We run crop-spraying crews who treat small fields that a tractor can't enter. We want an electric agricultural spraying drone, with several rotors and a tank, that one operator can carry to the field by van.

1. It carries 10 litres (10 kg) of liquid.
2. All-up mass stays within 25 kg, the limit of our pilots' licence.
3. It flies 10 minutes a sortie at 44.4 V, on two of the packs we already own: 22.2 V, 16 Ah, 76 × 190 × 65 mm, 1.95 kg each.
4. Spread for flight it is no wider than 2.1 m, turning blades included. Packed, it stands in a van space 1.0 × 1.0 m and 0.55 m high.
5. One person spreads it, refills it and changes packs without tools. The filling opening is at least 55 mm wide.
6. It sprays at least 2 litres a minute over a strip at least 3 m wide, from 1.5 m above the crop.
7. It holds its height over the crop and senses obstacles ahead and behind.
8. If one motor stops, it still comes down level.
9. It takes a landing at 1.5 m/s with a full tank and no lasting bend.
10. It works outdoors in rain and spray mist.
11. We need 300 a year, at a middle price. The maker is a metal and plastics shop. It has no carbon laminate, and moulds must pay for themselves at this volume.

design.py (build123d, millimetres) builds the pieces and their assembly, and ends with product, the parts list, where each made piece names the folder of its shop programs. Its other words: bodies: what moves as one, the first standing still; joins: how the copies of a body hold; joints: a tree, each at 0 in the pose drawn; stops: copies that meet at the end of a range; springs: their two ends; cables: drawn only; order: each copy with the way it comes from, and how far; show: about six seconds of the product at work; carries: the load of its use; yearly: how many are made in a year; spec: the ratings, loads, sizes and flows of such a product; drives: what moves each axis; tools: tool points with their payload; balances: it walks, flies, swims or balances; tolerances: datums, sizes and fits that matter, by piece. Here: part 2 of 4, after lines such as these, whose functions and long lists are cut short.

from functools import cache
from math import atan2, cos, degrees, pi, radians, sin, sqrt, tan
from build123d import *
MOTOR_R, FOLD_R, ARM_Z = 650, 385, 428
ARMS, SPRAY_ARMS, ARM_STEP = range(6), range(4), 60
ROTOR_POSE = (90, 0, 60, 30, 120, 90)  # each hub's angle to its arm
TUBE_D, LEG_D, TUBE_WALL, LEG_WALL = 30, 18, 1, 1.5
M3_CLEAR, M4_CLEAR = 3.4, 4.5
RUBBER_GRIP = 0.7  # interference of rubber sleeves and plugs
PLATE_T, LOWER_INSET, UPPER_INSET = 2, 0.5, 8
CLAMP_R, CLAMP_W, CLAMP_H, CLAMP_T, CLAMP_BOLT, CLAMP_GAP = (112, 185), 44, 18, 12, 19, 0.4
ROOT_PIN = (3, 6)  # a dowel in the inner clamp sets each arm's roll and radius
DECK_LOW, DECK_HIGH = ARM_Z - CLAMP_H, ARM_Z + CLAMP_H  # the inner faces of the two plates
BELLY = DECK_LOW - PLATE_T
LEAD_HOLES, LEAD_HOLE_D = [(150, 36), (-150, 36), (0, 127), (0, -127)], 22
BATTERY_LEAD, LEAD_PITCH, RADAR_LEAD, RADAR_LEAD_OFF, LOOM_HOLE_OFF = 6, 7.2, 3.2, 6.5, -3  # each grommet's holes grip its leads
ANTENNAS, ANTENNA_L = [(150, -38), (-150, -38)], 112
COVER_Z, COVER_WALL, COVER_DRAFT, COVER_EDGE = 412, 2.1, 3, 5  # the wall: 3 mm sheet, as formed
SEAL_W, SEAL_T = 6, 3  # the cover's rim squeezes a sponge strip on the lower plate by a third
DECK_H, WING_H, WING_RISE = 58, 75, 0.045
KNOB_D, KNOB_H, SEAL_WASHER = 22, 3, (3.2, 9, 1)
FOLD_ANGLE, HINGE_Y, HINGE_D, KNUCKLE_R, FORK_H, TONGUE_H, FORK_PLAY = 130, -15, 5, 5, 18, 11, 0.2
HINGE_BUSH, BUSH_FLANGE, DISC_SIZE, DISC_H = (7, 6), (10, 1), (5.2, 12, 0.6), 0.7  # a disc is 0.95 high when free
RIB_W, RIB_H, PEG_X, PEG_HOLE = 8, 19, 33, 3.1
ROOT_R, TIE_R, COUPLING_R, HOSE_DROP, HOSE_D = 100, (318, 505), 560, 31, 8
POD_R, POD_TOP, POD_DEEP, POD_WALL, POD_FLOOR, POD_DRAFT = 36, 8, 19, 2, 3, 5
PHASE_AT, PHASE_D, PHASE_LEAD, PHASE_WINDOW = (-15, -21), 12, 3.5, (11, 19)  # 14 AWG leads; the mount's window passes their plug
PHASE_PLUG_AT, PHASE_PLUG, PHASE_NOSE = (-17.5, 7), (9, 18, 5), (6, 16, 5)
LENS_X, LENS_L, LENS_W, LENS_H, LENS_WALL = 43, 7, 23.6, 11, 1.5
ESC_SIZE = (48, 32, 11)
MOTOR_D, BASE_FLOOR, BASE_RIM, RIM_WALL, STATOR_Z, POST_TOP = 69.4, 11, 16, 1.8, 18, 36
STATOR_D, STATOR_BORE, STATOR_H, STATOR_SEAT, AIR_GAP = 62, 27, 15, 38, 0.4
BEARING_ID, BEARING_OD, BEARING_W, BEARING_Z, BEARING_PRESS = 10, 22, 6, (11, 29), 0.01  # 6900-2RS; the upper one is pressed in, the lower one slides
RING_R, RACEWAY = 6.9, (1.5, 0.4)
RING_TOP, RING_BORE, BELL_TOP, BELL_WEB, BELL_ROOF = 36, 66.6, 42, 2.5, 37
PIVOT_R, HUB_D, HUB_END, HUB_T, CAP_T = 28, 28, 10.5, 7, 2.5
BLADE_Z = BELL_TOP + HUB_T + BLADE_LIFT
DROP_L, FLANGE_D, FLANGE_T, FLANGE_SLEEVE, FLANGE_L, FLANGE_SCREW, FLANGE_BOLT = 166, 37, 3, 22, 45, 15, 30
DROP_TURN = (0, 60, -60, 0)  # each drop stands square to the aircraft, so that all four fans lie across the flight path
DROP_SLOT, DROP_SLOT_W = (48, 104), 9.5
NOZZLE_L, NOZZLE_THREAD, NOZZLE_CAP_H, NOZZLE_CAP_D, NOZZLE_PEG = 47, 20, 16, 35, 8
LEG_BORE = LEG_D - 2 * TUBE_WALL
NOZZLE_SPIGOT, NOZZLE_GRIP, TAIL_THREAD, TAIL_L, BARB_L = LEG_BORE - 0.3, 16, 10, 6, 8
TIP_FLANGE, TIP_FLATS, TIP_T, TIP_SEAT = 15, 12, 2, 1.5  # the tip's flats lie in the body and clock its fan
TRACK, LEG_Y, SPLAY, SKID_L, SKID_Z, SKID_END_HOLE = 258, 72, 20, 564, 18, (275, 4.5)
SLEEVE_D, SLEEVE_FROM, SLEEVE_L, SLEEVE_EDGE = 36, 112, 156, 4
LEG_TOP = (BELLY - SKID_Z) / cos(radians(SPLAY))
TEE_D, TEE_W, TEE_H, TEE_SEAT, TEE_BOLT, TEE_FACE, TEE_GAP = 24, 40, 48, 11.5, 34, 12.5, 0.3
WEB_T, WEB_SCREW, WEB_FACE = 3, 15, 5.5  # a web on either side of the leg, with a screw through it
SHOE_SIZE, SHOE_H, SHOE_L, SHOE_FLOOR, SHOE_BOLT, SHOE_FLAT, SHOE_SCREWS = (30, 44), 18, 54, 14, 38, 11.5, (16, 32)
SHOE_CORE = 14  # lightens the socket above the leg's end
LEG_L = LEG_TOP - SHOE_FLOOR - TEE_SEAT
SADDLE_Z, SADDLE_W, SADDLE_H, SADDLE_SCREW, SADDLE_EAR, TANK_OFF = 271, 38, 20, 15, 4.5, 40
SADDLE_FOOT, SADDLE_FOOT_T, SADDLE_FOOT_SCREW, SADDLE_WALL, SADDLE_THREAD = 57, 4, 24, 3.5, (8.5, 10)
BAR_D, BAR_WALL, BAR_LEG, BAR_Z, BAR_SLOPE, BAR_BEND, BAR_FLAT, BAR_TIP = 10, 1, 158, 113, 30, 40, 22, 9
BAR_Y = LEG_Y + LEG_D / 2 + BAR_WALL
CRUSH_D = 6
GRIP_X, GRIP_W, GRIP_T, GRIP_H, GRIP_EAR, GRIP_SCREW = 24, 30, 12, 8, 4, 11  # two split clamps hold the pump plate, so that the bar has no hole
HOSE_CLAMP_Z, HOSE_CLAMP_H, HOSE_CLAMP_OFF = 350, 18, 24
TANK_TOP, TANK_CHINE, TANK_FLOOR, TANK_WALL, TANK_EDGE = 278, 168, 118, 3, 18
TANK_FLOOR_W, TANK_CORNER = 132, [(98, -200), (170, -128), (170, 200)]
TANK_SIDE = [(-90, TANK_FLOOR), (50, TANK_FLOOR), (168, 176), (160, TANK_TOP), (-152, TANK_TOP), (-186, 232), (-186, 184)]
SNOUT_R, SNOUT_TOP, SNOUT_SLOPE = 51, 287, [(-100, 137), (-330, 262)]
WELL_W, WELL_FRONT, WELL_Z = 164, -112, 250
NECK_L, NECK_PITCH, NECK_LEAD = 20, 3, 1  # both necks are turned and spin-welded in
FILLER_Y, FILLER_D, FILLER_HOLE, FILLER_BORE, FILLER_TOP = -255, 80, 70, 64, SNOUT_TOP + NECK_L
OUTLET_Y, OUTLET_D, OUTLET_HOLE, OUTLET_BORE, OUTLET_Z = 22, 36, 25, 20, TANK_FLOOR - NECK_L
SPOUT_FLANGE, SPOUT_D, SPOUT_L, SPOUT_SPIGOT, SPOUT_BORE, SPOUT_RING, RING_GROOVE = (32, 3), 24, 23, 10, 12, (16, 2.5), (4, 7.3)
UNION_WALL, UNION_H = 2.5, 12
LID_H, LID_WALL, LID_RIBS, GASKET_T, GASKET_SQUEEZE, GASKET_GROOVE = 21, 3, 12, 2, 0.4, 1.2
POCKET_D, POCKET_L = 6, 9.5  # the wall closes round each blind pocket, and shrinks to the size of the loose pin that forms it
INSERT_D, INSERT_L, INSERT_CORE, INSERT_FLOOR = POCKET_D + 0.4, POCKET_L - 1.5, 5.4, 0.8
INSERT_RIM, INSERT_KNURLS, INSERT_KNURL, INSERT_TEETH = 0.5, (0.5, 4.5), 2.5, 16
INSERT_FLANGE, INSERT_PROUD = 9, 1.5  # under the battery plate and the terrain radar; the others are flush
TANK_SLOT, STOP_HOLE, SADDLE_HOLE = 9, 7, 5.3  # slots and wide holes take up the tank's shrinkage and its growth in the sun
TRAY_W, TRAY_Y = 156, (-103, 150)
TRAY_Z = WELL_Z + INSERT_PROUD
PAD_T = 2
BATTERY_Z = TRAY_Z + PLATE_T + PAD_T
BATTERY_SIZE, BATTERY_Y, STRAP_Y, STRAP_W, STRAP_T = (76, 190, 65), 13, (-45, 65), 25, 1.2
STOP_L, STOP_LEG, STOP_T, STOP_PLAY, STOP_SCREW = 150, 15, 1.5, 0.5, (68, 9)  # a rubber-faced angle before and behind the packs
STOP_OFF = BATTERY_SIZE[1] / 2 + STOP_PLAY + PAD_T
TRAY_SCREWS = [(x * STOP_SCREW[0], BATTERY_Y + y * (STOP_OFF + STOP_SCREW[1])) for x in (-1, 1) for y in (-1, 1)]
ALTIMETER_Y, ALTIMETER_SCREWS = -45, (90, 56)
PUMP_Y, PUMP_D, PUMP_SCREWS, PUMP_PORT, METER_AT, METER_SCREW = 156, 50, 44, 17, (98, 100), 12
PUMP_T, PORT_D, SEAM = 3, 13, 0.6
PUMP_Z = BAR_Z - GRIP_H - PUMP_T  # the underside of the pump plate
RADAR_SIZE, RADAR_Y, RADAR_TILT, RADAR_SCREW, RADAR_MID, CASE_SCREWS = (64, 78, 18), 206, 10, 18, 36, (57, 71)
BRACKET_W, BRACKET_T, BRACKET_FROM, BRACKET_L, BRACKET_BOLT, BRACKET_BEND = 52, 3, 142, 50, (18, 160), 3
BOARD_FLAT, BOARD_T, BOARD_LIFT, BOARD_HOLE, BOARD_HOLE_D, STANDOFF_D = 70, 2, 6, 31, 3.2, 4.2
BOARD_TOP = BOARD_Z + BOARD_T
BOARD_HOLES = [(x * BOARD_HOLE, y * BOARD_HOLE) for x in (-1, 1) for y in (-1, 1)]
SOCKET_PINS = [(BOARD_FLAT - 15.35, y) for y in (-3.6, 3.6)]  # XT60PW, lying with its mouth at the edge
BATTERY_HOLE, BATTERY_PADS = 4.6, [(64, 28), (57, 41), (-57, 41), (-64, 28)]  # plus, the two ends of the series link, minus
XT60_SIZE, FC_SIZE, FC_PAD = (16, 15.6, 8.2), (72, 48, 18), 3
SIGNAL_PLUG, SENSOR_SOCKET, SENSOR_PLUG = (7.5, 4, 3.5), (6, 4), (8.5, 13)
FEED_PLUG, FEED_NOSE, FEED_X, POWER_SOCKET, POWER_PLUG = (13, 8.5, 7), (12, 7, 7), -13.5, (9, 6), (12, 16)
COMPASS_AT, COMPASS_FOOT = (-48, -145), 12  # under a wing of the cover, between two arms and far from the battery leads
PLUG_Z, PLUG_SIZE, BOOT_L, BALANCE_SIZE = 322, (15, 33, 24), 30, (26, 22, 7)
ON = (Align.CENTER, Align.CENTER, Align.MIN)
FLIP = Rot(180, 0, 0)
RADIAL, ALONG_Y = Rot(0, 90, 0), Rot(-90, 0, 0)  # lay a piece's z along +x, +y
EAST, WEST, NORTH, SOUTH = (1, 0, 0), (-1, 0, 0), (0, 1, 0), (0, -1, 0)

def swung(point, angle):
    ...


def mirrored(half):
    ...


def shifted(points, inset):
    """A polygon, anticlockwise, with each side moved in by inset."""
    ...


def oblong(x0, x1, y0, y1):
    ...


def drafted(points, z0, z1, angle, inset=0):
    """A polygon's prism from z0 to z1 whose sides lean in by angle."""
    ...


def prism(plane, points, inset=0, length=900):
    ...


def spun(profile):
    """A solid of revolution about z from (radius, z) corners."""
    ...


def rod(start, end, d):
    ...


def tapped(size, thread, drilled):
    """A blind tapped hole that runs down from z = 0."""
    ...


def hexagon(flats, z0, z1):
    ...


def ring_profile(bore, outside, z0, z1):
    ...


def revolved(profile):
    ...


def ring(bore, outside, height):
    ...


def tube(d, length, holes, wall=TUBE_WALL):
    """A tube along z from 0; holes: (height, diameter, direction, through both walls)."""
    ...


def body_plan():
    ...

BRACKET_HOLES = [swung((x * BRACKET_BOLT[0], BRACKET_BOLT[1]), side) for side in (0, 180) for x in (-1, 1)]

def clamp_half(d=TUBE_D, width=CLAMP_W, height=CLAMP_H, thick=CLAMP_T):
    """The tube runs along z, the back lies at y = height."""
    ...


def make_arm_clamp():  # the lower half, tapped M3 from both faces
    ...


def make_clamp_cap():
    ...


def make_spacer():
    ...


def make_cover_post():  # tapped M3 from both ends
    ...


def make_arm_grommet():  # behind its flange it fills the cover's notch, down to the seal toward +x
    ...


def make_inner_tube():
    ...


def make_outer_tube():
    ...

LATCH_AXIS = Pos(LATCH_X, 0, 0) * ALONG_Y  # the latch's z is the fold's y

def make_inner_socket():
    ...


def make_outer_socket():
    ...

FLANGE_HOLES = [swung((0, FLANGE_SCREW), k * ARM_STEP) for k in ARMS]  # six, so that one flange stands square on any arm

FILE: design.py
# ---------------------------------------------------------------- drop tubes and nozzles

DROP_FLANGE = [(LEG_D / 2 + 0.05, 0), (FLANGE_D / 2, 0), (FLANGE_D / 2, FLANGE_T), (FLANGE_SLEEVE / 2, FLANGE_T), (FLANGE_SLEEVE / 2, FLANGE_L - 0.6),
               (FLANGE_SLEEVE / 2 - 0.6, FLANGE_L), (LEG_D / 2 + 0.45, FLANGE_L), (LEG_D / 2 + 0.05, FLANGE_L - 0.4)]


def make_drop_flange():
    with BuildPart() as part:
        add(revolved(DROP_FLANGE))
        with Locations(*FLANGE_HOLES):
            Cylinder(M3_CLEAR / 2, FLANGE_T, align=ON, mode=Mode.SUBTRACT)
        add(rod((0, -FLANGE_SLEEVE, FLANGE_BOLT), (0, FLANGE_SLEEVE, FLANGE_BOLT), PEG_HOLE), mode=Mode.SUBTRACT)
    return part.part


DROP_HOLES = [(FLANGE_BOLT, PEG_HOLE, (0, 1), True), (DROP_L - NOZZLE_PEG, PEG_HOLE, (1, 0), False)]


def make_drop_tube():
    with BuildPart() as part:
        add(tube(LEG_D, DROP_L, DROP_HOLES))
        with BuildSketch(Plane.YZ):  # the hose enters here
            with Locations((0, sum(DROP_SLOT) / 2)):
                SlotOverall(DROP_SLOT[1] - DROP_SLOT[0], DROP_SLOT_W, rotation=90)
        extrude(amount=-LEG_D, mode=Mode.SUBTRACT)
    return part.part


# ---------------------------------------------------------------- landing gear

LEG_HOLES = [(z - TEE_SEAT, M3_CLEAR, (1, 0), True) for z in (TEE_BOLT, LEG_TOP - SHOE_BOLT)]
REAR_LEG_HOLES = [*LEG_HOLES, (BAR_LEG - TEE_SEAT, CRUSH_D + 0.1, (0, 1), True)]
SKID_HOLES = [(SKID_L / 2 + side * y, d, (1, 0), True) for y, d in ((LEG_Y, M3_CLEAR), SKID_END_HOLE) for side in (-1, 1)]


def make_front_leg():
    return tube(LEG_D, LEG_L, LEG_HOLES, LEG_WALL)


def make_rear_leg():
    return tube(LEG_D, LEG_L, REAR_LEG_HOLES, LEG_WALL)


def make_skid():
    return tube(LEG_D, SKID_L, SKID_HOLES)


def make_skid_sleeve():
    with BuildPart() as part:
        add(ring(LEG_D - RUBBER_GRIP, SLEEVE_D, SLEEVE_L))
        fillet(part.edges().filter_by(GeomType.CIRCLE).group_by(SortBy.RADIUS)[-1], SLEEVE_EDGE)
    return part.part


def tee_seats():
    leg_end = prism(Plane.XZ, [(-12, TEE_SEAT - 0.5), (LEG_D / 2, TEE_SEAT), (12, TEE_SEAT), (12, TEE_H + 9), (-12, TEE_H + 9)])
    return [rod((0, -TEE_W, 0), (0, TEE_W, 0), LEG_D), rod((0, 0, 10), (0, 0, TEE_H + 5), LEG_D) & leg_end]


WEB_SCREWS = [(side * WEB_SCREW, WEB_SCREW) for side in (-1, 1)]


def make_tee_half():  # the skid runs along y, the leg along z
    with BuildPart() as part:
        add(rod((0, -TEE_W, 0), (0, TEE_W, 0), TEE_D))
        add(spun([(0, 0), (TEE_D / 2 - 0.3, 0), (TEE_D / 2 - 0.3, TEE_H - 8), (TEE_D / 2 + 0.8, TEE_H - 6), (TEE_D / 2 + 0.8, TEE_H + 2), (0, TEE_H + 2)]))
        add([Solid.make_cone(5.2, 4.5, TEE_FACE, Plane((0, 0, z), z_dir=EAST)) for z in (0, TEE_BOLT)])
        add(Plane.YZ * drafted(mirrored([(TEE_W / 2 - 0.5, 0), (TEE_W / 2 - 0.5, WEB_SCREW), (TEE_D / 2, TEE_H - 4)]), 0, WEB_T, 3))
        add([Solid.make_cone(4.2, 3.8, WEB_FACE, Plane((0, *p), z_dir=EAST)) for p in WEB_SCREWS])
        add(Plane.YZ * drafted(oblong(-TEE_W / 2, TEE_W / 2, -TEE_D, TEE_H), TEE_GAP, 20, 1.5), mode=Mode.INTERSECT)
        add(tee_seats(), mode=Mode.SUBTRACT)
        add([rod((0, *p), (20, *p), M3_CLEAR) for p in ((0, 0), (0, TEE_BOLT), *WEB_SCREWS)], mode=Mode.SUBTRACT)
    return part.part


SHOE_FACE, SHOE_THREAD = Rot(0, SPLAY, 0), (9, 11.5)


def make_leg_socket():  # the leg runs along z; the slanted face lies on the lower plate
    with BuildPart() as part:
        with BuildSketch(Plane.XY.offset(-SHOE_H)):
            RectangleRounded(*SHOE_SIZE, 5)
        extrude(amount=SHOE_H + 10)
        split(bisect_by=Plane(SHOE_FACE), keep=Keep.BOTTOM)
        with BuildSketch(Plane.XY.offset(-SHOE_L)):
            Circle(TEE_D / 2)
            Rectangle(2 * SHOE_FLAT, TEE_D + 2, mode=Mode.INTERSECT)
        extrude(amount=SHOE_L - SHOE_H)
        r = LEG_D / 2 + 0.05
        add(spun([(0, -SHOE_L), (r + 0.5, -SHOE_L), (r, -SHOE_L + 0.5), (r, -SHOE_FLOOR), (SHOE_CORE / 2, -SHOE_FLOOR), (SHOE_CORE / 2, 10), (0, 10)]), mode=Mode.SUBTRACT)
        add(rod((-20, 0, -SHOE_BOLT), (20, 0, -SHOE_BOLT), M3_CLEAR), mode=Mode.SUBTRACT)
        with Locations(SHOE_FACE):
            with GridLocations(*SHOE_SCREWS, 2, 2):
                add(tapped(4, *SHOE_THREAD), mode=Mode.SUBTRACT)
    return part.part


def make_tank_saddle():  # its cap has screws of its own; the foot's screws stand in ears beside the block, where a driver reaches them
    foot, window = SADDLE_FOOT_T - TANK_OFF, SADDLE_W / 2 - SADDLE_WALL
    with BuildPart() as part:
        with BuildSketch() as plan:
            Polygon(*oblong(-TANK_OFF, -CLAMP_GAP, -SADDLE_W / 2, SADDLE_W / 2), align=None)
            Polygon(*oblong(-TANK_OFF, foot, -SADDLE_FOOT / 2, SADDLE_FOOT / 2), align=None)
            Polygon(*oblong(foot, -LEG_D / 2 - SADDLE_WALL, -window, window), align=None, mode=Mode.SUBTRACT)
            fillet(plan.vertices(), 1)
            Circle(LEG_D / 2, mode=Mode.SUBTRACT)
        extrude(amount=SADDLE_H / 2, both=True)
        for side in (-1, 1):
            add([rod((-TANK_OFF, side * SADDLE_FOOT_SCREW, 0), (foot, side * SADDLE_FOOT_SCREW, 0), SADDLE_HOLE),
                 Pos(-CLAMP_GAP, side * SADDLE_SCREW, 0) * RADIAL * tapped(4, *SADDLE_THREAD)], mode=Mode.SUBTRACT)
    return part.part


def strap_cap(d, width, thick, ear, screw_off):
    """A clamp's cap with two ears; the tube runs along z, the crown lies toward +x."""
    with BuildPart() as part:
        with BuildSketch():
            Circle(d / 2 + 3)
            Rectangle(2 * ear, width)
            Circle(d / 2, mode=Mode.SUBTRACT)
            split(bisect_by=Plane.YZ.offset(CLAMP_GAP))
        extrude(amount=thick / 2, both=True)
        add([rod((0, y, 0), (ear, y, 0), M4_CLEAR) for y in (-screw_off, screw_off)], mode=Mode.SUBTRACT)
    return part.part


def make_saddle_cap():
    return strap_cap(LEG_D, SADDLE_W, SADDLE_H, SADDLE_EAR, SADDLE_SCREW)


BAR_EYE = (TRACK - BAR_LEG * sin(radians(SPLAY)), SKID_Z + BAR_LEG * cos(radians(SPLAY)) - BAR_Z)
BAR_RISE = BAR_EYE[1] / sin(radians(BAR_SLOPE)) + BAR_TIP  # from the corner of a bend to the tip
BAR_CORNER = BAR_EYE[0] - BAR_EYE[1] / tan(radians(BAR_SLOPE))
BAR_CUT = BAR_BEND * tan(radians(BAR_SLOPE / 2))


def bar_half(d, blade):
    """From the middle to the start of one tip's flat: round of diameter d, then pressed to the size of blade."""
    slope = Plane((BAR_CORNER, 0, 0), x_dir=(0, 1, 0), z_dir=(cos(radians(BAR_SLOPE)), 0, sin(radians(BAR_SLOPE))))
    flat, neck = slope.offset(BAR_RISE - BAR_FLAT), slope.offset(BAR_RISE - BAR_FLAT - 1.2 * BAR_D)
    with BuildPart() as part:
        with BuildLine() as path:
            FilletPolyline((0, 0, 0), (BAR_CORNER, 0, 0), neck.origin, radius=BAR_BEND)
        with BuildSketch(Plane.YZ):
            Circle(d / 2)
        sweep(path=path.line)
        with BuildSketch(neck):
            Circle(d / 2)
        with BuildSketch(flat):
            Rectangle(*blade)
        loft()
    return part.part, flat


def make_cross_bar():  # a tube with its ends pressed shut, bent in the plane y = 0
    blade = (2 * BAR_WALL, pi * (BAR_D - BAR_WALL) / 2 + BAR_WALL)
    (skin, flat), (bore, _) = bar_half(BAR_D, blade), bar_half(BAR_D - 2 * BAR_WALL, (0.1, blade[1] - 2 * BAR_WALL))
    with BuildPart() as part:
        add(skin)
        add(bore, mode=Mode.SUBTRACT)
        with BuildSketch(flat):
            Rectangle(*blade)
        extrude(amount=BAR_FLAT)
        add(rod((BAR_EYE[0], -BAR_D, BAR_EYE[1]), (BAR_EYE[0], BAR_D, BAR_EYE[1]), M4_CLEAR), mode=Mode.SUBTRACT)
        mirror(about=Plane.YZ)
    return part.part


def make_bar_block():  # tapped M4; the cap's bolts stand out of it as studs for the pump plate
    with BuildPart() as part:
        add(clamp_half(BAR_D, GRIP_W, GRIP_H, GRIP_T))
        add([rod((x, 0, 0), (x, GRIP_H, 0), 4) for x in (-GRIP_SCREW, GRIP_SCREW)], mode=Mode.SUBTRACT)
    return part.part


def make_bar_cap():
    return strap_cap(BAR_D, GRIP_W, GRIP_T, GRIP_EAR, GRIP_SCREW)


# ---------------------------------------------------------------- tank

def tank_side(z):
    return TRACK - TANK_OFF / cos(radians(SPLAY)) - (z - SKID_Z) * tan(radians(SPLAY))


def leg_frame(side, y):
    return Rot(0, 0, side) * Pos(TRACK, y, SKID_Z) * Rot(0, -SPLAY, 0)


LEGS = [leg_frame(side, y) for side in (0, 180) for y in (-LEG_Y, LEG_Y)]  # front left, rear left, rear right, front right
REAR_LEAN = (TANK_SIDE[2][0] - TANK_SIDE[3][0]) / (TANK_TOP - TANK_SIDE[2][1])
# each insert's z points out of the tank
SADDLE_INSERTS = [leg * Pos(-TANK_OFF, y, SADDLE_Z) * Rot(0, 90, 0) for leg in LEGS for y in (-SADDLE_FOOT_SCREW, SADDLE_FOOT_SCREW)]
TRAY_INSERTS = [Pos(*p, WELL_Z) for p in TRAY_SCREWS]
ALTIMETER_INSERTS = [Pos(x * ALTIMETER_SCREWS[0] / 2, ALTIMETER_Y + y * ALTIMETER_SCREWS[1] / 2, TANK_FLOOR) * FLIP for x in (-1, 1) for y in (-1, 1)]
REAR_SLOPE = (TANK_SIDE[2][1] - TANK_FLOOR) / (TANK_SIDE[2][0] - TANK_SIDE[1][0])
SPARE_INSERTS = [*[Location(Plane((x, TANK_SIDE[3][0] + REAR_LEAN * (TANK_TOP - 231), 231), z_dir=(0, 1, REAR_LEAN))) for x in (-57, -34, 34, 57)],
                 *[Pos(x * tank_side(190), 138, 190) * Rot(0, x * (90 - SPLAY), 0) for x in (-1, 1)],
                 *[Location(Plane((x, 130, TANK_FLOOR + REAR_SLOPE * (130 - TANK_SIDE[1][0])), z_dir=(0, REAR_SLOPE, -1))) for x in (-108, 108)]]
FLUSH_INSERTS, FLANGED_INSERTS = SADDLE_INSERTS + SPARE_INSERTS, TRAY_INSERTS + ALTIMETER_INSERTS
INSERTS = FLUSH_INSERTS + FLANGED_INSERTS
NECKS = [Pos(0, FILLER_Y, SNOUT_TOP), Pos(0, OUTLET_Y, TANK_FLOOR) * FLIP]
TANK_HOLES = list(zip(NECKS, (FILLER_HOLE, OUTLET_HOLE)))


def insert_pocket(inset):
    """What a loose pin of the mould leaves for an insert, or with inset the wall that closes round it."""
    pin = rod((0, 0, 1), (0, 0, -POCKET_L - inset), POCKET_D + 2 * inset)
    return pin.fillet(inset, pin.faces().sort_by(Axis.Z)[0].edges()) if inset else pin


@cache
def tank_form(inset):
    """The tank as one closed solid, inset from its skin."""
    with BuildPart() as belly:
        add(prism(Plane.XZ, mirrored([(TANK_FLOOR_W / 2, TANK_FLOOR), (tank_side(TANK_CHINE), TANK_CHINE), (tank_side(TANK_TOP), TANK_TOP)]), inset))
        add(prism(Plane.YZ, TANK_SIDE, inset), mode=Mode.INTERSECT)
        add(prism(Plane.XY, mirrored(TANK_CORNER), inset), mode=Mode.INTERSECT)
        fillet(belly.edges(), TANK_EDGE - inset)
        with BuildSketch(Plane.XY.offset(WELL_Z - inset)):
            with Locations((0, WELL_FRONT - inset)):
                RectangleRounded(WELL_W + 2 * inset, 400, 12 + inset, align=(Align.CENTER, Align.MIN))
        well = extrude(amount=40, taper=-3, mode=Mode.PRIVATE)
        add(well.fillet(6 + inset, well.faces().sort_by(Axis.Z)[0].edges()), mode=Mode.SUBTRACT)
        fillet(belly.edges(Select.NEW), 5 - inset)
    with BuildPart() as snout:
        with BuildSketch(Plane.XY.offset(TANK_FLOOR)):
            with Locations((0, FILLER_Y)):
                Circle(SNOUT_R - inset)
                Rectangle(2 * (SNOUT_R - inset), WELL_FRONT - 22 - FILLER_Y - inset, align=(Align.CENTER, Align.MIN))
        extrude(amount=SNOUT_TOP - TANK_FLOOR)
        add(prism(Plane.YZ, [*SNOUT_SLOPE, (SNOUT_SLOPE[1][0], SNOUT_TOP), (SNOUT_SLOPE[0][0], SNOUT_TOP)], inset), mode=Mode.INTERSECT)
        fillet([e for e in snout.edges() if e.geom_type != GeomType.LINE or e.center().Y > FILLER_Y + 1], 6.5 - inset)
    with BuildPart() as part:
        add(belly.part)
        add(snout.part)
        fillet(part.edges(Select.NEW), 2 + inset)
    return part.part


def make_tank():
    with BuildPart() as part:
        add(tank_form(0))
        add(tank_form(TANK_WALL) - [at * insert_pocket(TANK_WALL) for at in INSERTS], mode=Mode.SUBTRACT)
        add([at * insert_pocket(0) for at in INSERTS], mode=Mode.SUBTRACT)
        add([at * rod((0, 0, 1), (0, 0, -TANK_WALL - 1), d) for at, d in TANK_HOLES], mode=Mode.SUBTRACT)
    return part.part


def neck(d, spigot, bore):
    """A threaded neck whose shoulder lies on the tank at z = 0."""
    r = spigot / 2 - 0.05
    return [(bore / 2, -TANK_WALL), (r, -TANK_WALL), (r, 0), (d / 2, 0), (d / 2, NECK_L - 1), (d / 2 - 1, NECK_L), (bore / 2 + NECK_LEAD, NECK_L), (bore / 2, NECK_L - NECK_LEAD)]


FILLER_NECK, OUTLET_NECK = neck(FILLER_D, FILLER_HOLE, FILLER_BORE), neck(OUTLET_D, OUTLET_HOLE, OUTLET_BORE)


def make_filler_neck():
    return revolved(FILLER_NECK)


def make_outlet_neck():
    return revolved(OUTLET_NECK)


def make_filler_gasket():  # its rim lies in the cap's undercut
    return ring(FILLER_BORE + 7, FILLER_D + 2 * GASKET_GROOVE - 0.2, GASKET_T)


def tank_slots(points):
    """Slots for screws into the tank, each pointing at the middle of the pattern."""
    middle = sum(map(Vector, points), Vector()) / len(points)
    with BuildSketch() as slots:
        for x, y in points:
            with Locations((x, y)):
                SlotOverall(TANK_SLOT, M4_CLEAR, rotation=degrees(atan2(y - middle.Y, x - middle.X)))
    return slots.sketch


def make_battery_plate():
    with BuildPart() as part:
        with BuildSketch() as plan:
            Polygon(*oblong(-TRAY_W / 2, TRAY_W / 2, *TRAY_Y), align=None)
            fillet(plan.vertices(), 8)
            with Locations(*[(x * TRAY_W / 2, y) for x in (-1, 1) for y in STRAP_Y]):
                Rectangle(TRAY_W - 2 * BATTERY_SIZE[0], STRAP_W + 2, mode=Mode.SUBTRACT)
            for x in (-1, 1):
                with Locations((x * 36, 14)):
                    with GridLocations(1, 24, 1, 8):
                        SlotOverall(60, 13, rotation=x * 25, mode=Mode.SUBTRACT)
            add(tank_slots(TRAY_SCREWS), mode=Mode.SUBTRACT)
        extrude(amount=PLATE_T)
    return part.part


def make_battery_stop():  # along z; its leg along y faces the packs
    with BuildPart() as part:
        with BuildSketch():
            Polygon((0, 0), (STOP_LEG, 0), (STOP_LEG, STOP_T), (STOP_T, STOP_T), (STOP_T, STOP_LEG), (0, STOP_LEG), align=None)
        extrude(amount=STOP_L / 2, both=True)
        add([rod((STOP_SCREW[1], 0, z), (STOP_SCREW[1], STOP_T, z), STOP_HOLE) for z in (-STOP_SCREW[0], STOP_SCREW[0])], mode=Mode.SUBTRACT)
    return part.part


def make_battery_pad():
    with BuildPart() as part:
        with BuildSketch():
            RectangleRounded(2 * BATTERY_SIZE[0] - 4, BATTERY_SIZE[1] - 4, 8)
            with GridLocations(BATTERY_SIZE[0] - 6, 1, 2, 1):
                RectangleRounded(46, BATTERY_SIZE[1] - 44, 8, mode=Mode.SUBTRACT)
        extrude(amount=PAD_T)
    return part.part


PUMP_HOLES = [(x * PUMP_SCREWS / 2, PUMP_Y + y * PUMP_SCREWS / 2) for x in (-1, 1) for y in (-1, 1)]
METER_HOLES = [(METER_AT[0] + x * METER_SCREW, METER_AT[1]) for x in (-1, 1)]
BAR_HOLES = [(x, BAR_Y + y) for x in (-GRIP_X, GRIP_X) for y in (-GRIP_SCREW, GRIP_SCREW)]


def make_pump_plate():
    with BuildPart() as part:
        with BuildSketch() as plan:
            half, front = PUMP_SCREWS / 2 + 9, BAR_Y - GRIP_SCREW - 6.5
            Polygon((-half, front), (half, front), (56, 88), (119, 88), (119, 112), (half, 112), (half, PUMP_Y + half), (-half, PUMP_Y + half), align=None)
            fillet(plan.vertices(), 6)
            with Locations((-PUMP_D / 2, PUMP_Y)):  # passes the pump's sockets
                Rectangle(20, POWER_SOCKET[0] + 2, mode=Mode.SUBTRACT)
            for points, d in (([(0, PUMP_Y)], PUMP_D + 1), ([(0, 102)], 28), (PUMP_HOLES + BAR_HOLES, M4_CLEAR), (METER_HOLES, M3_CLEAR)):
                with Locations(*points):
                    Circle(d / 2, mode=Mode.SUBTRACT)
        extrude(amount=PUMP_T)
    return part.part


# the radar's seat: z points away from the aircraft, y runs up the bracket
RADAR_SEAT = Pos(0, RADAR_Y, BELLY - BRACKET_T) * Rot(90 + RADAR_TILT, 0, 0) * Rot(0, 180, 0)


def make_radar_bracket():
    with BuildPart() as part:
        with BuildSketch(Plane.YZ):
            with BuildLine():
                FilletPolyline((BRACKET_FROM, 0), (RADAR_Y, 0), (RADAR_Y - BRACKET_L * sin(radians(RADAR_TILT)), BRACKET_L * cos(radians(RADAR_TILT))), radius=BRACKET_BEND + BRACKET_T)
                offset(amount=BRACKET_T, side=Side.LEFT)
            make_face()
        extrude(amount=BRACKET_W / 2, both=True)
        with Locations(*BRACKET_HOLES[:2]):
            Cylinder(M3_CLEAR / 2, BRACKET_T, align=ON, mode=Mode.SUBTRACT)
        add([Pos(0, 0, BRACKET_T - BELLY) * RADAR_SEAT * rod((x, RADAR_MID, 1), (x, RADAR_MID, -BRACKET_T - 1), M3_CLEAR) for x in (-RADAR_SCREW, RADAR_SCREW)], mode=Mode.SUBTRACT)
    return part.part


def make_distribution_board():
    with BuildPart() as part:
        with BuildSketch():
            RegularPolygon(BOARD_FLAT, 6, major_radius=False, rotation=30)
            for points, d in ((BOARD_HOLES, BOARD_HOLE_D), (BATTERY_PADS, BATTERY_HOLE), ([swung(p, k * ARM_STEP) for k in ARMS for p in SOCKET_PINS], 2.7)):
                with Locations(*points):
                    Circle(d / 2, mode=Mode.SUBTRACT)
        extrude(amount=BOARD_T)
    return part.part


# ---------------------------------------------------------------- bought parts

def block(size, corner, z=0):
    with BuildPart() as part:
        with BuildSketch(Plane.XY.offset(z)):
            RectangleRounded(*size[:2], corner)
        extrude(amount=size[2])
    return part.part


def screw(d, length, button=False):
    """ISO 4762, or ISO 7380 with a button head."""
    head, high, key = ({3: (2.85, 1.65, 2), 4: (3.8, 2.2, 2.5)} if button else {3: (2.75, 3, 2.5), 4: (3.5, 4, 3)})[d]
    crown = [(head, 0.15 * high), (0.55 * head, high)] if button else [(head, high)]
    with BuildPart() as part:
        add(spun([(0, -length), (d / 2, -length), (d / 2, 0), (head, 0), *crown, (0, high)]))
        with BuildSketch(Plane.XY.offset(high)):
            RegularPolygon(key / 2, 6, major_radius=False)
        extrude(amount=-0.55 * high, mode=Mode.SUBTRACT)
    return part.part


def nut(d, flats, high, collar=0):
    with BuildPart() as part:
        with BuildSketch():
            RegularPolygon(flats / 2, 6, major_radius=False)
        extrude(amount=high)
        Cylinder(flats / 2 - 0.2, high + collar, align=ON)
        Cylinder(d / 2, high + collar, align=ON, mode=Mode.SUBTRACT)
    return part.part


def make_hinge_bush():  # its flange stands on z = 0
    (outside, length), (flange, thick) = HINGE_BUSH, BUSH_FLANGE
    return revolved([(HINGE_D / 2, thick - length), (outside / 2, thick - length), (outside / 2, 0), (flange / 2, 0), (flange / 2, thick), (HINGE_D / 2, thick)])


def disc_spring(size, height):  # as fitted, its rim on z = 0
    bore, outside, thick = size
    return revolved([(bore / 2, height - thick), (outside / 2, 0), (outside / 2, thick), (bore / 2, height)])


def ball_track(play):
    """The line between a bearing's rings: the inner ring's land and raceway."""
    land, floor, half = RING_R + play, RING_R - RACEWAY[1] + play, RACEWAY[0] / 2 - play
    return [(land, 0), (land, BEARING_W / 2 - half), (floor, BEARING_W / 2 - half), (floor, BEARING_W / 2 + half), (land, BEARING_W / 2 + half), (land, BEARING_W)]


def make_bearing_inner_ring():
    return revolved([(BEARING_ID / 2, 0), *ball_track(0), (BEARING_ID / 2, BEARING_W)])


def make_bearing_outer_ring():  # with its balls
    return revolved([(BEARING_OD / 2, 0), *ball_track(0.03), (BEARING_OD / 2, BEARING_W)])


def make_cover_seal():
    with BuildPart() as part:
        with BuildSketch() as plan:
            Polygon(*shifted(body_plan(), LOWER_INSET), align=None)
            fillet(plan.vertices(), COVER_EDGE - LOWER_INSET)
            Polygon(*shifted(body_plan(), LOWER_INSET + SEAL_W), align=None, mode=Mode.SUBTRACT)
        extrude(amount=SEAL_T)
    return part.part


def keyed(size):
    """A plug's nose, or its socket, down from z = 0; one corner is cut, so that it goes in one way only."""
    x, y, cut = size[0] / 2, size[1] / 2, min(size[:2]) / 4
    return drafted([(-x, -y), (x, -y), (x, y - cut), (x - cut, y), (-x, y)], -size[2], 0, 0)


def plug_with(body, nose):
    with BuildPart() as part:
        add(block(body, 1))
        add(keyed(nose))
    return part.part


PHASE_SOCKET = Pos(*PHASE_PLUG_AT, ESC_SIZE[2])


def make_speed_controller():
    with BuildPart() as part:
        add(block(ESC_SIZE, 3))
        add(PHASE_SOCKET * keyed(PHASE_NOSE), mode=Mode.SUBTRACT)
    return part.part


def port(point, heading):
    """A socket's place; its z points out of the unit."""
    return Location(Plane(point, x_dir=(-heading[1], heading[0], 0) if heading[2] == 0 else EAST, z_dir=heading))


FC_ROW = FC_SIZE[2] - 5
# arms 1 to 6; rear and front radar; pump, flow meter, terrain radar, empty-tank sensor; receiver, satellite antenna
FC_PORTS = [*[port((x * FC_SIZE[0] / 2, 0, FC_ROW), (x, 0, 0)) if y == 0 else port((x, y * FC_SIZE[1] / 2, FC_ROW), (0, y, 0))
              for x, y in ((1, 0), (27, 1), (-27, 1), (-1, 0), (-27, -1), (27, -1), (0, 1), (0, -1), (17, 1), (8.5, 1), (-8.5, 1), (-17, 1))],
            port((-28, 0, FC_SIZE[2]), (0, 0, 1)), port((-14, -14, FC_SIZE[2]), (0, 0, 1))]
SIGNAL_NOSE = (SIGNAL_PLUG[0] - 1, SIGNAL_PLUG[1] - 1, 4)
FEED_PORT = port((FEED_X, -FC_SIZE[1] / 2, FC_ROW), SOUTH)


def make_flight_controller():
    with BuildPart() as part:
        add(block(FC_SIZE, 4))
        add([FEED_PORT * keyed(FEED_NOSE), *[at * keyed(SIGNAL_NOSE) for at in FC_PORTS]], mode=Mode.SUBTRACT)
    return part.part


def round_socket(size=SENSOR_SOCKET):
    """A socket's barrel, or the hollow of its plug, up from z = 0; a flat keys it."""
    d, length = size
    with BuildPart() as part:
        with BuildSketch(Plane.XY.offset(-1)):
            Circle(d / 2)
            with Locations((0, -0.1 * d)):
                Rectangle(2 * d, d, mode=Mode.INTERSECT)
        extrude(amount=length + 1)
    return part.part


def round_plug(size, socket):
    d, length = size
    with BuildPart() as part:
        add(revolved([(0, 0), (d / 2, 0), (d / 2, length - 5), (d / 2 - 1.2, length), (0, length)]))
        add(round_socket(socket), mode=Mode.SUBTRACT)
    return part.part

def make_satellite_antenna():  # on its foot
    return revolved([(0, 0), (14, 0), (14, 2), (5, 3), (5, COMPASS_FOOT), (25, COMPASS_FOOT), (25, COMPASS_FOOT + 9), (19, COMPASS_FOOT + 14), (0, COMPASS_FOOT + 14)])


def make_stator():  # 24 slots, with the windings' heads
    r, top = STATOR_D / 2, STATOR_Z + STATOR_H
    with BuildPart() as part:
        add(spun([(STATOR_BORE / 2, STATOR_Z), (20, STATOR_Z), (21, STATOR_Z - 3), (r - 3, STATOR_Z - 3), (r - 2, STATOR_Z), (r, STATOR_Z),
                  (r, top), (r - 2, top), (r - 3, top + 3), (21, top + 3), (20, top), (STATOR_BORE / 2, top)]))
        with PolarLocations(r - 4, 24):
            Box(10, 1.2, 3 * top, mode=Mode.SUBTRACT)
    return part.part


def make_magnet_ring():  # a steel ring with 28 magnets
    r, top = STATOR_D / 2 + AIR_GAP, STATOR_Z + STATOR_H
    return revolved([(RING_BORE / 2, BASE_RIM + 0.7), (MOTOR_D / 2, BASE_RIM + 0.7), (MOTOR_D / 2, RING_TOP), (RING_BORE / 2, RING_TOP), (RING_BORE / 2, top), (r, top), (r, STATOR_Z), (RING_BORE / 2, STATOR_Z)])


def tie_clip(d, reach, eye):
    """A tie round a tube along z, with an eye toward +x."""
    with BuildPart() as part:
        with BuildSketch():
            Circle(d / 2 + 1.3)
            Rectangle(reach, 5, align=(Align.MIN, Align.CENTER))
            Circle(d / 2, mode=Mode.SUBTRACT)
            with Locations((reach, 0)):
                Circle(eye / 2 + 1.7)
                Circle(eye / 2 + 0.2, mode=Mode.SUBTRACT)
        extrude(amount=2.5, both=True)
    return part.part


def make_hose_clamp():  # round a leg along z; its lug points to -y, its saddle to -x
    with BuildPart() as part:
        with BuildSketch():
            Circle(LEG_D / 2 + 3)
            Polygon(*oblong(-4, 4, -26, 0), align=None)
            Polygon(*oblong(-HOSE_CLAMP_OFF - 7, 0, -5, 5), align=None)
            Circle(LEG_D / 2, mode=Mode.SUBTRACT)
        extrude(amount=HOSE_CLAMP_H / 2, both=True)
        add(rod((0, -20, 0), (7, -20, 0), 5.5))
        add(rod((-HOSE_CLAMP_OFF, -6, 0), (-HOSE_CLAMP_OFF, 6, 0), HOSE_D + 0.6), mode=Mode.SUBTRACT)
    return part.part


def make_skid_plug():
    crest = (LEG_BORE + RUBBER_GRIP) / 2
    ribs = [point for z in (-14, -9.5, -5) for point in ((crest - 1, z), (crest, z + 1.5), (crest, z + 3.5), (crest - 1, z + 3.5))]
    return revolved([(4, -14), *ribs, (crest - 1, 0), (9.5, 0), (9.5, 6), (6, 10), (0, 10), (0, 7), (4, 6)])


TAIL_Z = -NOZZLE_GRIP - TAIL_L
BARB_Z = TAIL_Z - BARB_L


def tip_key(play):
    with BuildSketch() as key:
        Circle(TIP_FLANGE / 2 + play)
        Rectangle(2 * TIP_FLANGE, TIP_FLATS + 2 * play, mode=Mode.INTERSECT)
    return key.sketch


def make_nozzle_body():  # hangs along z, its shoulder on the drop tube's end; the drip valve points to -x
    r, end, spigot, tail = NOZZLE_THREAD / 2, NOZZLE_L, NOZZLE_SPIGOT / 2, TAIL_THREAD / 2
    with BuildPart() as part:
        add(spun([(2, BARB_Z), (2.7, BARB_Z), (3.4, BARB_Z + 3), (3, BARB_Z + 3), (3, TAIL_Z), (tail, TAIL_Z), (tail, -NOZZLE_GRIP), (spigot - 0.8, -NOZZLE_GRIP), (spigot, 0.8 - NOZZLE_GRIP),
                  (spigot, 0), (11, 0), (11, 6), (9, 7), (9, end - 13), (r, end - 12), (r, end), (2.5, end), (2.5, 0), (2, 0)]))
        add(Pos(0, 0, 17) * Rot(0, -90, 0) * spun([(0, 5), (8, 5), (8, 12), (13, 12), (13, 22), (11, 24), (6, 24), (6, 28), (0, 28)]))
        add(rod((3.2, 0, -NOZZLE_PEG), (LEG_D, 0, -NOZZLE_PEG), 3), mode=Mode.SUBTRACT)
        extrude(Pos(0, 0, end) * tip_key(0.1), -TIP_SEAT, mode=Mode.SUBTRACT)
    return part.part


def make_hose_nut():  # squeezes the hose on the barb; its mouth at z = 0
    with BuildPart() as part:
        add(hexagon(12.5, 0, TAIL_L + 5))
        add(spun([(0, 0), (TAIL_THREAD / 2, 0), (TAIL_THREAD / 2, TAIL_L + 1), (HOSE_D / 2, TAIL_L + 3), (HOSE_D / 2, TAIL_L + 5), (0, TAIL_L + 5)]), mode=Mode.SUBTRACT)
    return part.part


CAP_FLOOR, TIP_D = 2.5, 10


def make_nozzle_cap():  # its mouth at z = 0, thread M20 x 1.5
    with BuildPart() as part:
        r = NOZZLE_THREAD / 2
        add(spun([(r, 0), (r + 3, 0), (r + 2.6, NOZZLE_CAP_H - 1.5), (r + 1.2, NOZZLE_CAP_H), (TIP_D / 2 + 0.1, NOZZLE_CAP_H), (TIP_D / 2 + 0.2, NOZZLE_CAP_H - CAP_FLOOR), (r, NOZZLE_CAP_H - CAP_FLOOR)]))
        with PolarLocations(0, 6):
            add(drafted(oblong(r + 1, NOZZLE_CAP_D / 2, -1.7, 1.7), 0, NOZZLE_CAP_H - 4, 2))
    return part.part


def make_fan_tip():  # its slot, and so its fan, lies along x
    with BuildPart() as part:
        extrude(tip_key(0), TIP_T)
        add(spun([(0, 0), (TIP_D / 2, 0), (TIP_D / 2, 8), (3, 10), (0, 10)]))
        add(spun([(0, 0), (2.5, 0), (2.5, 6), (0.6, 7), (0.6, 10), (0, 10)]), mode=Mode.SUBTRACT)
        with Locations((0, 0, 10)):
            Box(12, 1.4, 3, mode=Mode.SUBTRACT)
    return part.part


FITTING_D, COLLAR_L, HOSE_SEAT, FITTING_CORE = 14.5, 3, 12, (12.5, 12.5, 12.5)
COUPLING_PORTS = [((-19, 0, 0), (-1, 0, 0)), ((19, 0, 0), (1, 0, 0))]
ELBOW_PORTS = [((0, -20, 0), (0, -1, 0)), ((-20, 0, 0), (-1, 0, 0))]
TEE_PORTS = [((20, 0, 0), (1, 0, 0)), ((0, 20, 0), (0, 1, 0)), ((0, -20, 0), (0, -1, 0))]
WYE_PORTS = [((0, 0, -20), (0, 0, -1)), ((0, -7.5, 20), (0, 0, 1)), ((0, 7.5, 20), (0, 0, 1))]


def fitting(ports, core=FITTING_CORE, lugs=()):
    """A push-in fitting for 8 mm hose; ports: (mouth, direction); core: the size of its middle; lugs: the places of its fixing eyes."""
    with BuildPart() as part:
        Box(*core)
        fillet(part.edges(), 4)
        for x, y in lugs:
            with BuildSketch():
                SlotCenterPoint((x / 2, y / 2), (x, y), 6.5)
                with Locations((x, y)):
                    Circle(1.6, mode=Mode.SUBTRACT)
            extrude(amount=2, both=True)
        for mouth, way in ports:
            add(Plane(mouth, z_dir=way) * spun([(0, 0), (FITTING_D / 2, 0), (FITTING_D / 2, -11), (5.5, -13), (5.5, -17), (0, -17)]))
        for mouth, way in ports:
            add(Plane(mouth, z_dir=way) * spun([(0, 0), (5.5, 0), (5.5, -3), (HOSE_D / 2, -3), (HOSE_D / 2, -HOSE_SEAT), (3, -HOSE_SEAT), (3, -18), (0, -18)]), mode=Mode.SUBTRACT)
        Box(*(v - 6 for v in core), mode=Mode.SUBTRACT)
    return part.part


def make_release_collar():
    return revolved([(HOSE_D / 2, -3), (5.5, -3), (5.5, 1), (7.2, 1), (7.2, COLLAR_L), (HOSE_D / 2, COLLAR_L)])


PUMP_SOCKETS = [port((-PUMP_D / 2, 0, z), WEST) for z in (16, 31)]  # supply, signal
OUTLET_PORT, PUMP_REACH, METER_REACH, SPOUT_REACH, PUMP_BACK, METER_FOOT = -15, 40, 28, 30, 29, -28
METER_SOCKET, ALTIMETER_SOCKET, OUTLET_SOCKET = port((-18, 0, -6), WEST), port((-25, -35, 12.5), SOUTH), port((-SPOUT_D / 2, 0, OUTLET_PORT), WEST)
PUMP_CASE_SCREWS = [port((x, PUMP_BACK, z), NORTH) for x in (-10, 10) for z in (-8, -27)]
METER_POSTS = [(x, y) for x in (-15, 15) for y in (-15, 15)]


def make_pump():  # motor up, head down; z = 0 on its flange
    with BuildPart() as part:
        add(spun([(0, 0), (PUMP_D / 2, 0), (PUMP_D / 2, 42), (PUMP_D / 2 - 3, 45), (0, 45)]))
        add(block((56, 56, 12), 8, -12))
        add(spun([(0, -12), (26, -12), (26, -30), (23, -34), (0, -34)]))
        add([block((30, 34, 13), 5, -46), Pos(0, PUMP_BACK - 6) * block((29, 12, 28), 2, -31.5)])  # valve cover and driver's cover
        add([rod((-x, 0, -PUMP_PORT), (x, 0, -PUMP_PORT), d) for x, d in ((PUMP_REACH, PORT_D), (31, 15))])
        add([at * round_socket(size) for at, size in zip(PUMP_SOCKETS, (POWER_SOCKET, SENSOR_SOCKET))])
        with PolarLocations(25, 6, 30):
            with Locations((0, 0, -31)):
                Cylinder(3.5, 19, align=ON)
        add([spun(ring_profile(PUMP_D - 2 * SEAM, PUMP_D + 1, z, z + SEAM)) for z in (5, 38)], mode=Mode.SUBTRACT)  # the seams of the motor's end shields
        add([rod((-PUMP_REACH, 0, -PUMP_PORT), (PUMP_REACH, 0, -PUMP_PORT), HOSE_D), rod((0, 0, -10), (0, 0, 41), 30), rod((0, 0, 40), (0, 0, 45), 8.1)], mode=Mode.SUBTRACT)
        add([rod((x, y - PUMP_Y, 0), (x, y - PUMP_Y, -9), 4) for x, y in PUMP_HOLES] + [at * rod((0, 0, 0), (0, 0, -6), 3) for at in PUMP_CASE_SCREWS], mode=Mode.SUBTRACT)
    return part.part


def make_pump_rotor():
    return revolved([(0, -9.95), (4, -9.95), (4, -8), (14, -8), (14, -4), (4, -4), (4, 8), (14.9, 8), (14.9, 36), (4, 36), (4, 45), (0, 45)])


def make_flow_meter():  # hangs under z = 0, flow along y
    with BuildPart() as part:
        add(rod((0, 0, 0), (0, 0, METER_FOOT), 36))
        add([rod((0, -METER_REACH, -PUMP_PORT), (0, METER_REACH, -PUMP_PORT), PORT_D), METER_SOCKET * round_socket()])
        add([rod((*p, METER_FOOT), (*p, METER_FOOT + 15), 7) for p in METER_POSTS])
        for z in (METER_FOOT, METER_FOOT + 1.4 + SEAM):  # cover and flange, with their seam
            add(block((42, 42, 1.4), 5, z))
        add([rod((0, -METER_REACH, -PUMP_PORT), (0, METER_REACH, -PUMP_PORT), HOSE_D), *[rod((x, 0, 0), (x, 0, -8), 3) for x in (-METER_SCREW, METER_SCREW)]], mode=Mode.SUBTRACT)
    return part.part


def make_hose_clip():
    with BuildPart() as part:
        with BuildSketch():
            Circle(PORT_D / 2 + 0.7)
            for angle in (70, 110):
                with Locations(swung((PORT_D / 2 + 2.5, 0), angle)):
                    Rectangle(5, 0.7, rotation=angle)
            Circle(PORT_D / 2, mode=Mode.SUBTRACT)
        extrude(amount=2, both=True)
    return part.part


def make_outlet_spout():  # z = 0 on the neck's end; port and plug lie below the terrain radar, and pass it at any angle
    (flange, thick), r, root = SPOUT_FLANGE, OUTLET_BORE / 2 - 0.1, SPOUT_RING[0] / 2
    with BuildPart() as part:
        add(spun([(0, -SPOUT_L), (SPOUT_D / 2 - 1, -SPOUT_L), (SPOUT_D / 2, 1 - SPOUT_L), (SPOUT_D / 2, -thick), (flange / 2, -thick), (flange / 2, 0), (r, 0), (r, RING_GROOVE[0]),
                  (root, RING_GROOVE[0]), (root, RING_GROOVE[1]), (r, RING_GROOVE[1]), (r, SPOUT_SPIGOT - 0.8), (r - 0.8, SPOUT_SPIGOT), (0, SPOUT_SPIGOT)]))
        add([rod((0, 0, OUTLET_PORT), (SPOUT_REACH, 0, OUTLET_PORT), PORT_D), OUTLET_SOCKET * round_socket()])
        add([rod((0, 0, SPOUT_SPIGOT), (0, 0, 3 - SPOUT_L), SPOUT_BORE), rod((0, 0, OUTLET_PORT), (SPOUT_REACH, 0, OUTLET_PORT), HOSE_D)], mode=Mode.SUBTRACT)
    return part.part


def make_outlet_cap():  # the union nut, captive on its spout
    r, floor = OUTLET_D / 2, -SPOUT_FLANGE[1]
    with BuildPart() as part:
        add(spun([(SPOUT_D / 2 + 0.2, floor), (r, floor), (r, UNION_H), (r + UNION_WALL, UNION_H), (r + UNION_WALL, floor - 3), (SPOUT_D / 2 + 0.2, floor - 3)]))
        with PolarLocations(0, LID_RIBS):
            add(drafted(oblong(r + 1, r + UNION_WALL + 1.5, -1.5, 1.5), UNION_H, floor, 1))
    return part.part


def make_o_ring():
    with BuildPart() as part:
        Torus(sum(SPOUT_RING) / 2, SPOUT_RING[1] / 2)
    return part.part


LID_IN = LID_H - LID_WALL
LID_THREAD = LID_IN - GASKET_T
LID_Z = FILLER_TOP + GASKET_T - GASKET_SQUEEZE - LID_IN


def make_filler_cap():  # its mouth at z = 0, thread 80 x 3, a vent in the middle
    r = FILLER_D / 2
    with BuildPart() as part:
        add(spun([(r, 0), (r + LID_WALL + 0.6, 0), (r + LID_WALL, LID_H - 2), (r + LID_WALL - 2, LID_H), (11, LID_H), (10, LID_H + 3), (1, LID_H + 3), (1.1, LID_H), (7, LID_H), (8, LID_IN),
                  (r + GASKET_GROOVE, LID_IN), (r + GASKET_GROOVE, LID_THREAD), (r, LID_THREAD)]))
        with PolarLocations(0, LID_RIBS):
            add(drafted(oblong(r + 2, r + LID_WALL + 3, -2.2, 2.2), 0, LID_H - 3, 2))
    return part.part


def make_strainer():
    r = FILLER_BORE / 2
    with BuildPart() as part:
        add(spun([(0, -32), (r - 6, -32), (r - 0.5, 0), (r + 3, 0), (r + 3, 1), (r - 1.5, 1), (r - 7, -31), (0, -31)]))
        with PolarLocations(16, 6):
            with Locations((0, 0, -32)):
                Cylinder(6, 4, mode=Mode.SUBTRACT)
    return part.part


def tank_insert(proud):
    """A blind M4 insert with the tank's skin at z = 0; proud: the thickness of its flange. A plain tip leads it into the pocket."""
    with BuildPart() as part:
        add([rod((0, 0, 0), (0, 0, -INSERT_L), INSERT_CORE), rod((0, 0, 0), (0, 0, -INSERT_RIM), POCKET_D)])
        add(rod((0, 0, -INSERT_KNURLS[1] - INSERT_KNURL), (0, 0, -INSERT_L), POCKET_D - 0.1))
        with BuildSketch(*[Plane.XY.offset(-z) for z in INSERT_KNURLS]):
            Polygon(*[swung(((INSERT_CORE + 0.1 if i % 2 else INSERT_D) / 2, 0), 180 / INSERT_TEETH * i) for i in range(2 * INSERT_TEETH)], align=None)
        extrude(amount=-INSERT_KNURL)
        if proud:
            Cylinder(INSERT_FLANGE / 2, proud, align=ON)
        add(rod((0, 0, proud), (0, 0, INSERT_FLOOR - INSERT_L), 4), mode=Mode.SUBTRACT)
    return part.part


def make_battery():
    with BuildPart() as part:
        Box(*BATTERY_SIZE, align=ON)
        fillet(part.edges(), 5)
    return part.part


def make_battery_strap():
    with BuildPart() as part:
        with BuildSketch(Plane.XZ):
            high = BATTERY_Z + BATTERY_SIZE[2] - TRAY_Z
            with Locations((0, high / 2)):
                for grow, mode in ((STRAP_T, Mode.ADD), (0, Mode.SUBTRACT)):
                    Rectangle(2 * (BATTERY_SIZE[0] + grow), high + 2 * grow, mode=mode)
        extrude(amount=STRAP_W / 2, both=True)
        add(Pos(BATTERY_SIZE[0] / 2, 0, high) * block((14, STRAP_W + 7, 4), 3))  # the buckle that it is drawn tight through
    return part.part


def make_battery_plug():  # a mated pair along z, with the seam between its halves
    with BuildPart() as part:
        add(block(PLUG_SIZE, 3, -PLUG_SIZE[2] / 2))
        with BuildSketch(Plane.XY.offset(2)):
            Rectangle(2 * PLUG_SIZE[0], 2 * PLUG_SIZE[1])
            RectangleRounded(PLUG_SIZE[0] - 1, PLUG_SIZE[1] - 1, 2.5, mode=Mode.SUBTRACT)
        extrude(amount=0.6, mode=Mode.SUBTRACT)
    return part.part


def make_plug_boot():  # runs along z from the plug's end
    with BuildPart() as part:
        for z, size in ((0, PLUG_SIZE[:2]), (14, PLUG_SIZE[:2]), (BOOT_L, (10, 16))):
            with BuildSketch(Plane.XY.offset(z)):
                RectangleRounded(*size, 4)
        loft(ruled=True)
        with BuildSketch():
            RectangleRounded(BATTERY_LEAD + 1, BATTERY_LEAD + LEAD_PITCH, 3)
        extrude(amount=BOOT_L, mode=Mode.SUBTRACT)
    return part.part


def make_obstacle_radar():  # finned at the back, z = 0 on its bracket
    w, h, deep = RADAR_SIZE
    with BuildPart() as part:
        add(block((w, h, deep - 3), 4))
        with Locations((0, h / 2, 0)):
            with GridLocations(6, 1, 9, 1):
                Box(3, 22, 12, mode=Mode.SUBTRACT)
        add([rod((x, 0, 0), (x, 0, 7), 3) for x in (-RADAR_SCREW, RADAR_SCREW)], mode=Mode.SUBTRACT)
    return part.part


def make_terrain_radar():
    with BuildPart() as part:
        add(block((ALTIMETER_SCREWS[0] + 20, ALTIMETER_SCREWS[1] + 20, 3), 8))
        add([block((76, 70, 22), 8), ALTIMETER_SOCKET * round_socket()])
        extrude(tank_slots([tuple(at.position)[:2] for at in GridLocations(*ALTIMETER_SCREWS, 2, 2)]), 3, mode=Mode.SUBTRACT)
    return part.part


def make_antenna():
    return revolved([(0, 7), (3, 7), (3, 0), (5.5, 0), (5.5, -14), (4.5, -16), (4, 2 - ANTENNA_L), (2.5, -ANTENNA_L), (0, -ANTENNA_L)])


def lead_grommet(*holes):
    """A closed grommet, slit to take its leads; holes: (y, diameter)."""
    r = LEAD_HOLE_D / 2
    with BuildPart() as part:
        add(spun([(0, -2), (r + 1.5, -2), (r + 1.5, 0), (r, 0), (r, PLATE_T), (r + 2.5, PLATE_T), (r + 2.5, PLATE_T + 2), (0, PLATE_T + 2)]))
        add([rod((0, y, -2), (0, y, PLATE_T + 2), d) for y, d in holes], mode=Mode.SUBTRACT)
    return part.part


PHASE_CORES = [swung((0, -2.3), 120 * i) for i in range(3)]


def make_phase_bush():  # seals the three leads in the motor's base
    r = PHASE_D / 2
    with BuildPart() as part:
        add(spun([(0, POD_TOP), (r, POD_TOP), (r, BASE_FLOOR), (r + 0.7, BASE_FLOOR), (r + 0.7, BASE_FLOOR + 1), (0, BASE_FLOOR + 1)]))
        add([rod((*p, 0), (*p, BASE_RIM), PHASE_LEAD) for p in PHASE_CORES], mode=Mode.SUBTRACT)
    return part.part


def make_motor_socket():  # XT60, lying; its mouth toward +x
    with BuildPart() as part:
        Box(*XT60_SIZE, align=(Align.MAX, Align.CENTER, Align.MIN))
        with Locations((0, 0, XT60_SIZE[2] / 2)):
            Box(16, 13.4, 6, mode=Mode.SUBTRACT)
    return part.part


def make_motor_plug():
    with BuildPart() as part:
        Box(8, *XT60_SIZE[1:], align=(Align.MIN, Align.CENTER, Align.MIN))
        with Locations((0, 0, XT60_SIZE[2] / 2)):
            Box(15, 13.44, 6.04)
    return part.part


# ---------------------------------------------------------------- places

ARM = [Pos(0, 0, ARM_Z) * Rot(0, 0, k * ARM_STEP) for k in ARMS]
FOLD = [arm * Pos(FOLD_R, 0, 0) for arm in ARM]
LATCH = [fold * LATCH_AXIS for fold in FOLD]
POD = [arm * Pos(MOTOR_R, 0, 0) for arm in ARM]
ROTOR = [pod * Rot(0, 0, angle) for pod, angle in zip(POD, ROTOR_POSE)]
PIVOT = [rotor * Rot(0, 0, side) * Pos(PIVOT_R, 0, BLADE_Z) for rotor in ROTOR for side in (0, 180)]
POD_FOOT = [POD[k] * Pos(0, 0, -POD_DEEP) * FLIP for k in SPRAY_ARMS]
DROP = [foot * Rot(0, 0, turn) for foot, turn in zip(POD_FOOT, DROP_TURN)]
HINGE = [fold * Pos(0, HINGE_Y, 0) for fold in FOLD]
SIDES = [Rot(0, 0, side) for side in (0, 180)]
SKIDS = [side * Pos(TRACK, 0, SKID_Z) * Rot(0, -SPLAY, 0) * ALONG_Y for side in SIDES]
LENS = Pos(LENS_X, 0, -LENS_H / 2) * RADIAL
PLUGS = [leg * Pos((LEG_D + PLUG_SIZE[0]) / 2 + 2, 0, PLUG_Z) for leg in LEGS[1:3]]
BALANCE_PLUGS = [Pos(x, TRAY_Y[1] - 9, TRAY_Z + PLATE_T) for x in (24, -24)]
BATTERY_STOPS = [Pos(0, BATTERY_Y, TRAY_Z + PLATE_T) * side * Pos(0, STOP_OFF, 0) * Location(Plane.YZ) for side in SIDES]
PUMP, METER, OUTLET = Pos(0, PUMP_Y, PUMP_Z), Pos(*METER_AT, PUMP_Z), Pos(0, OUTLET_Y, OUTLET_Z)
ALTIMETER, FC = Pos(0, ALTIMETER_Y, TANK_FLOOR - INSERT_PROUD) * FLIP, Pos(0, 0, BOARD_TOP + FC_PAD)
SIGNAL_PLUGS = [FC * at for at in FC_PORTS]
SENSOR_PLUGS = [PUMP * PUMP_SOCKETS[1], METER * METER_SOCKET, ALTIMETER * ALTIMETER_SOCKET, OUTLET * OUTLET_SOCKET]
FEED, PUMP_SUPPLY = FC * FEED_PORT, PUMP * PUMP_SOCKETS[0]
GRIPS = [Pos(x, BAR_Y, BAR_Z) for x in (-GRIP_X, GRIP_X)]
CLIPS = [*[PUMP * port((s * (PUMP_REACH - 3), 0, -PUMP_PORT), (s, 0, 0)) for s in (1, -1)], *[METER * port((0, s * (METER_REACH - 3), -PUMP_PORT), (0, s, 0)) for s in (1, -1)],
         OUTLET * port((SPOUT_REACH - 3, 0, OUTLET_PORT), EAST)]
ELBOW, TEE = Pos(METER_AT[0], PUMP_Y, PUMP_Z - PUMP_PORT), Pos(-76, PUMP_Y, PUMP_Z - PUMP_PORT)
WYES = [Pos(182, 128, 165) * Rot(0, -25, 0), Pos(-176, 158, 172) * Rot(15, 25, 0)]
COUPLINGS = [ARM[k] * Pos(COUPLING_R, 0, -HOSE_DROP) for k in SPRAY_ARMS]
PORTS = [at * Location(Plane(mouth, z_dir=way)) for places, ports in (([ELBOW], ELBOW_PORTS), ([TEE], TEE_PORTS), (WYES, WYE_PORTS), (COUPLINGS, COUPLING_PORTS))
         for at in places for mouth, way in ports]
SOCKETS = [Rot(0, 0, k * ARM_STEP) * Pos(BOARD_FLAT, 0, BOARD_TOP) for k in ARMS]
BAR_NUTS = [Pos(x * BAR_EYE[0], LEG_Y - LEG_D / 2, BAR_Z + BAR_EYE[1]) * Rot(90, 0, 0) for x in (1, -1)]
TOP, COVER_TOP = DECK_HIGH + PLATE_T, COVER_Z + DECK_H

if __name__ == "__main__":
    clamp, clamp_cap, spacer, post, root_pin = make_arm_clamp(), make_clamp_cap(), make_spacer(), make_cover_post(), rod((0, 0, 0), (0, 0, ROOT_PIN[1]), ROOT_PIN[0])
    grommet, tie, seal_washer = make_arm_grommet(), tie_clip(TUBE_D, HOSE_DROP, HOSE_D), ring(*SEAL_WASHER)
    inner_tube, outer_tube, inner_socket, outer_socket = make_inner_tube(), make_outer_tube(), make_inner_socket(), make_outer_socket()
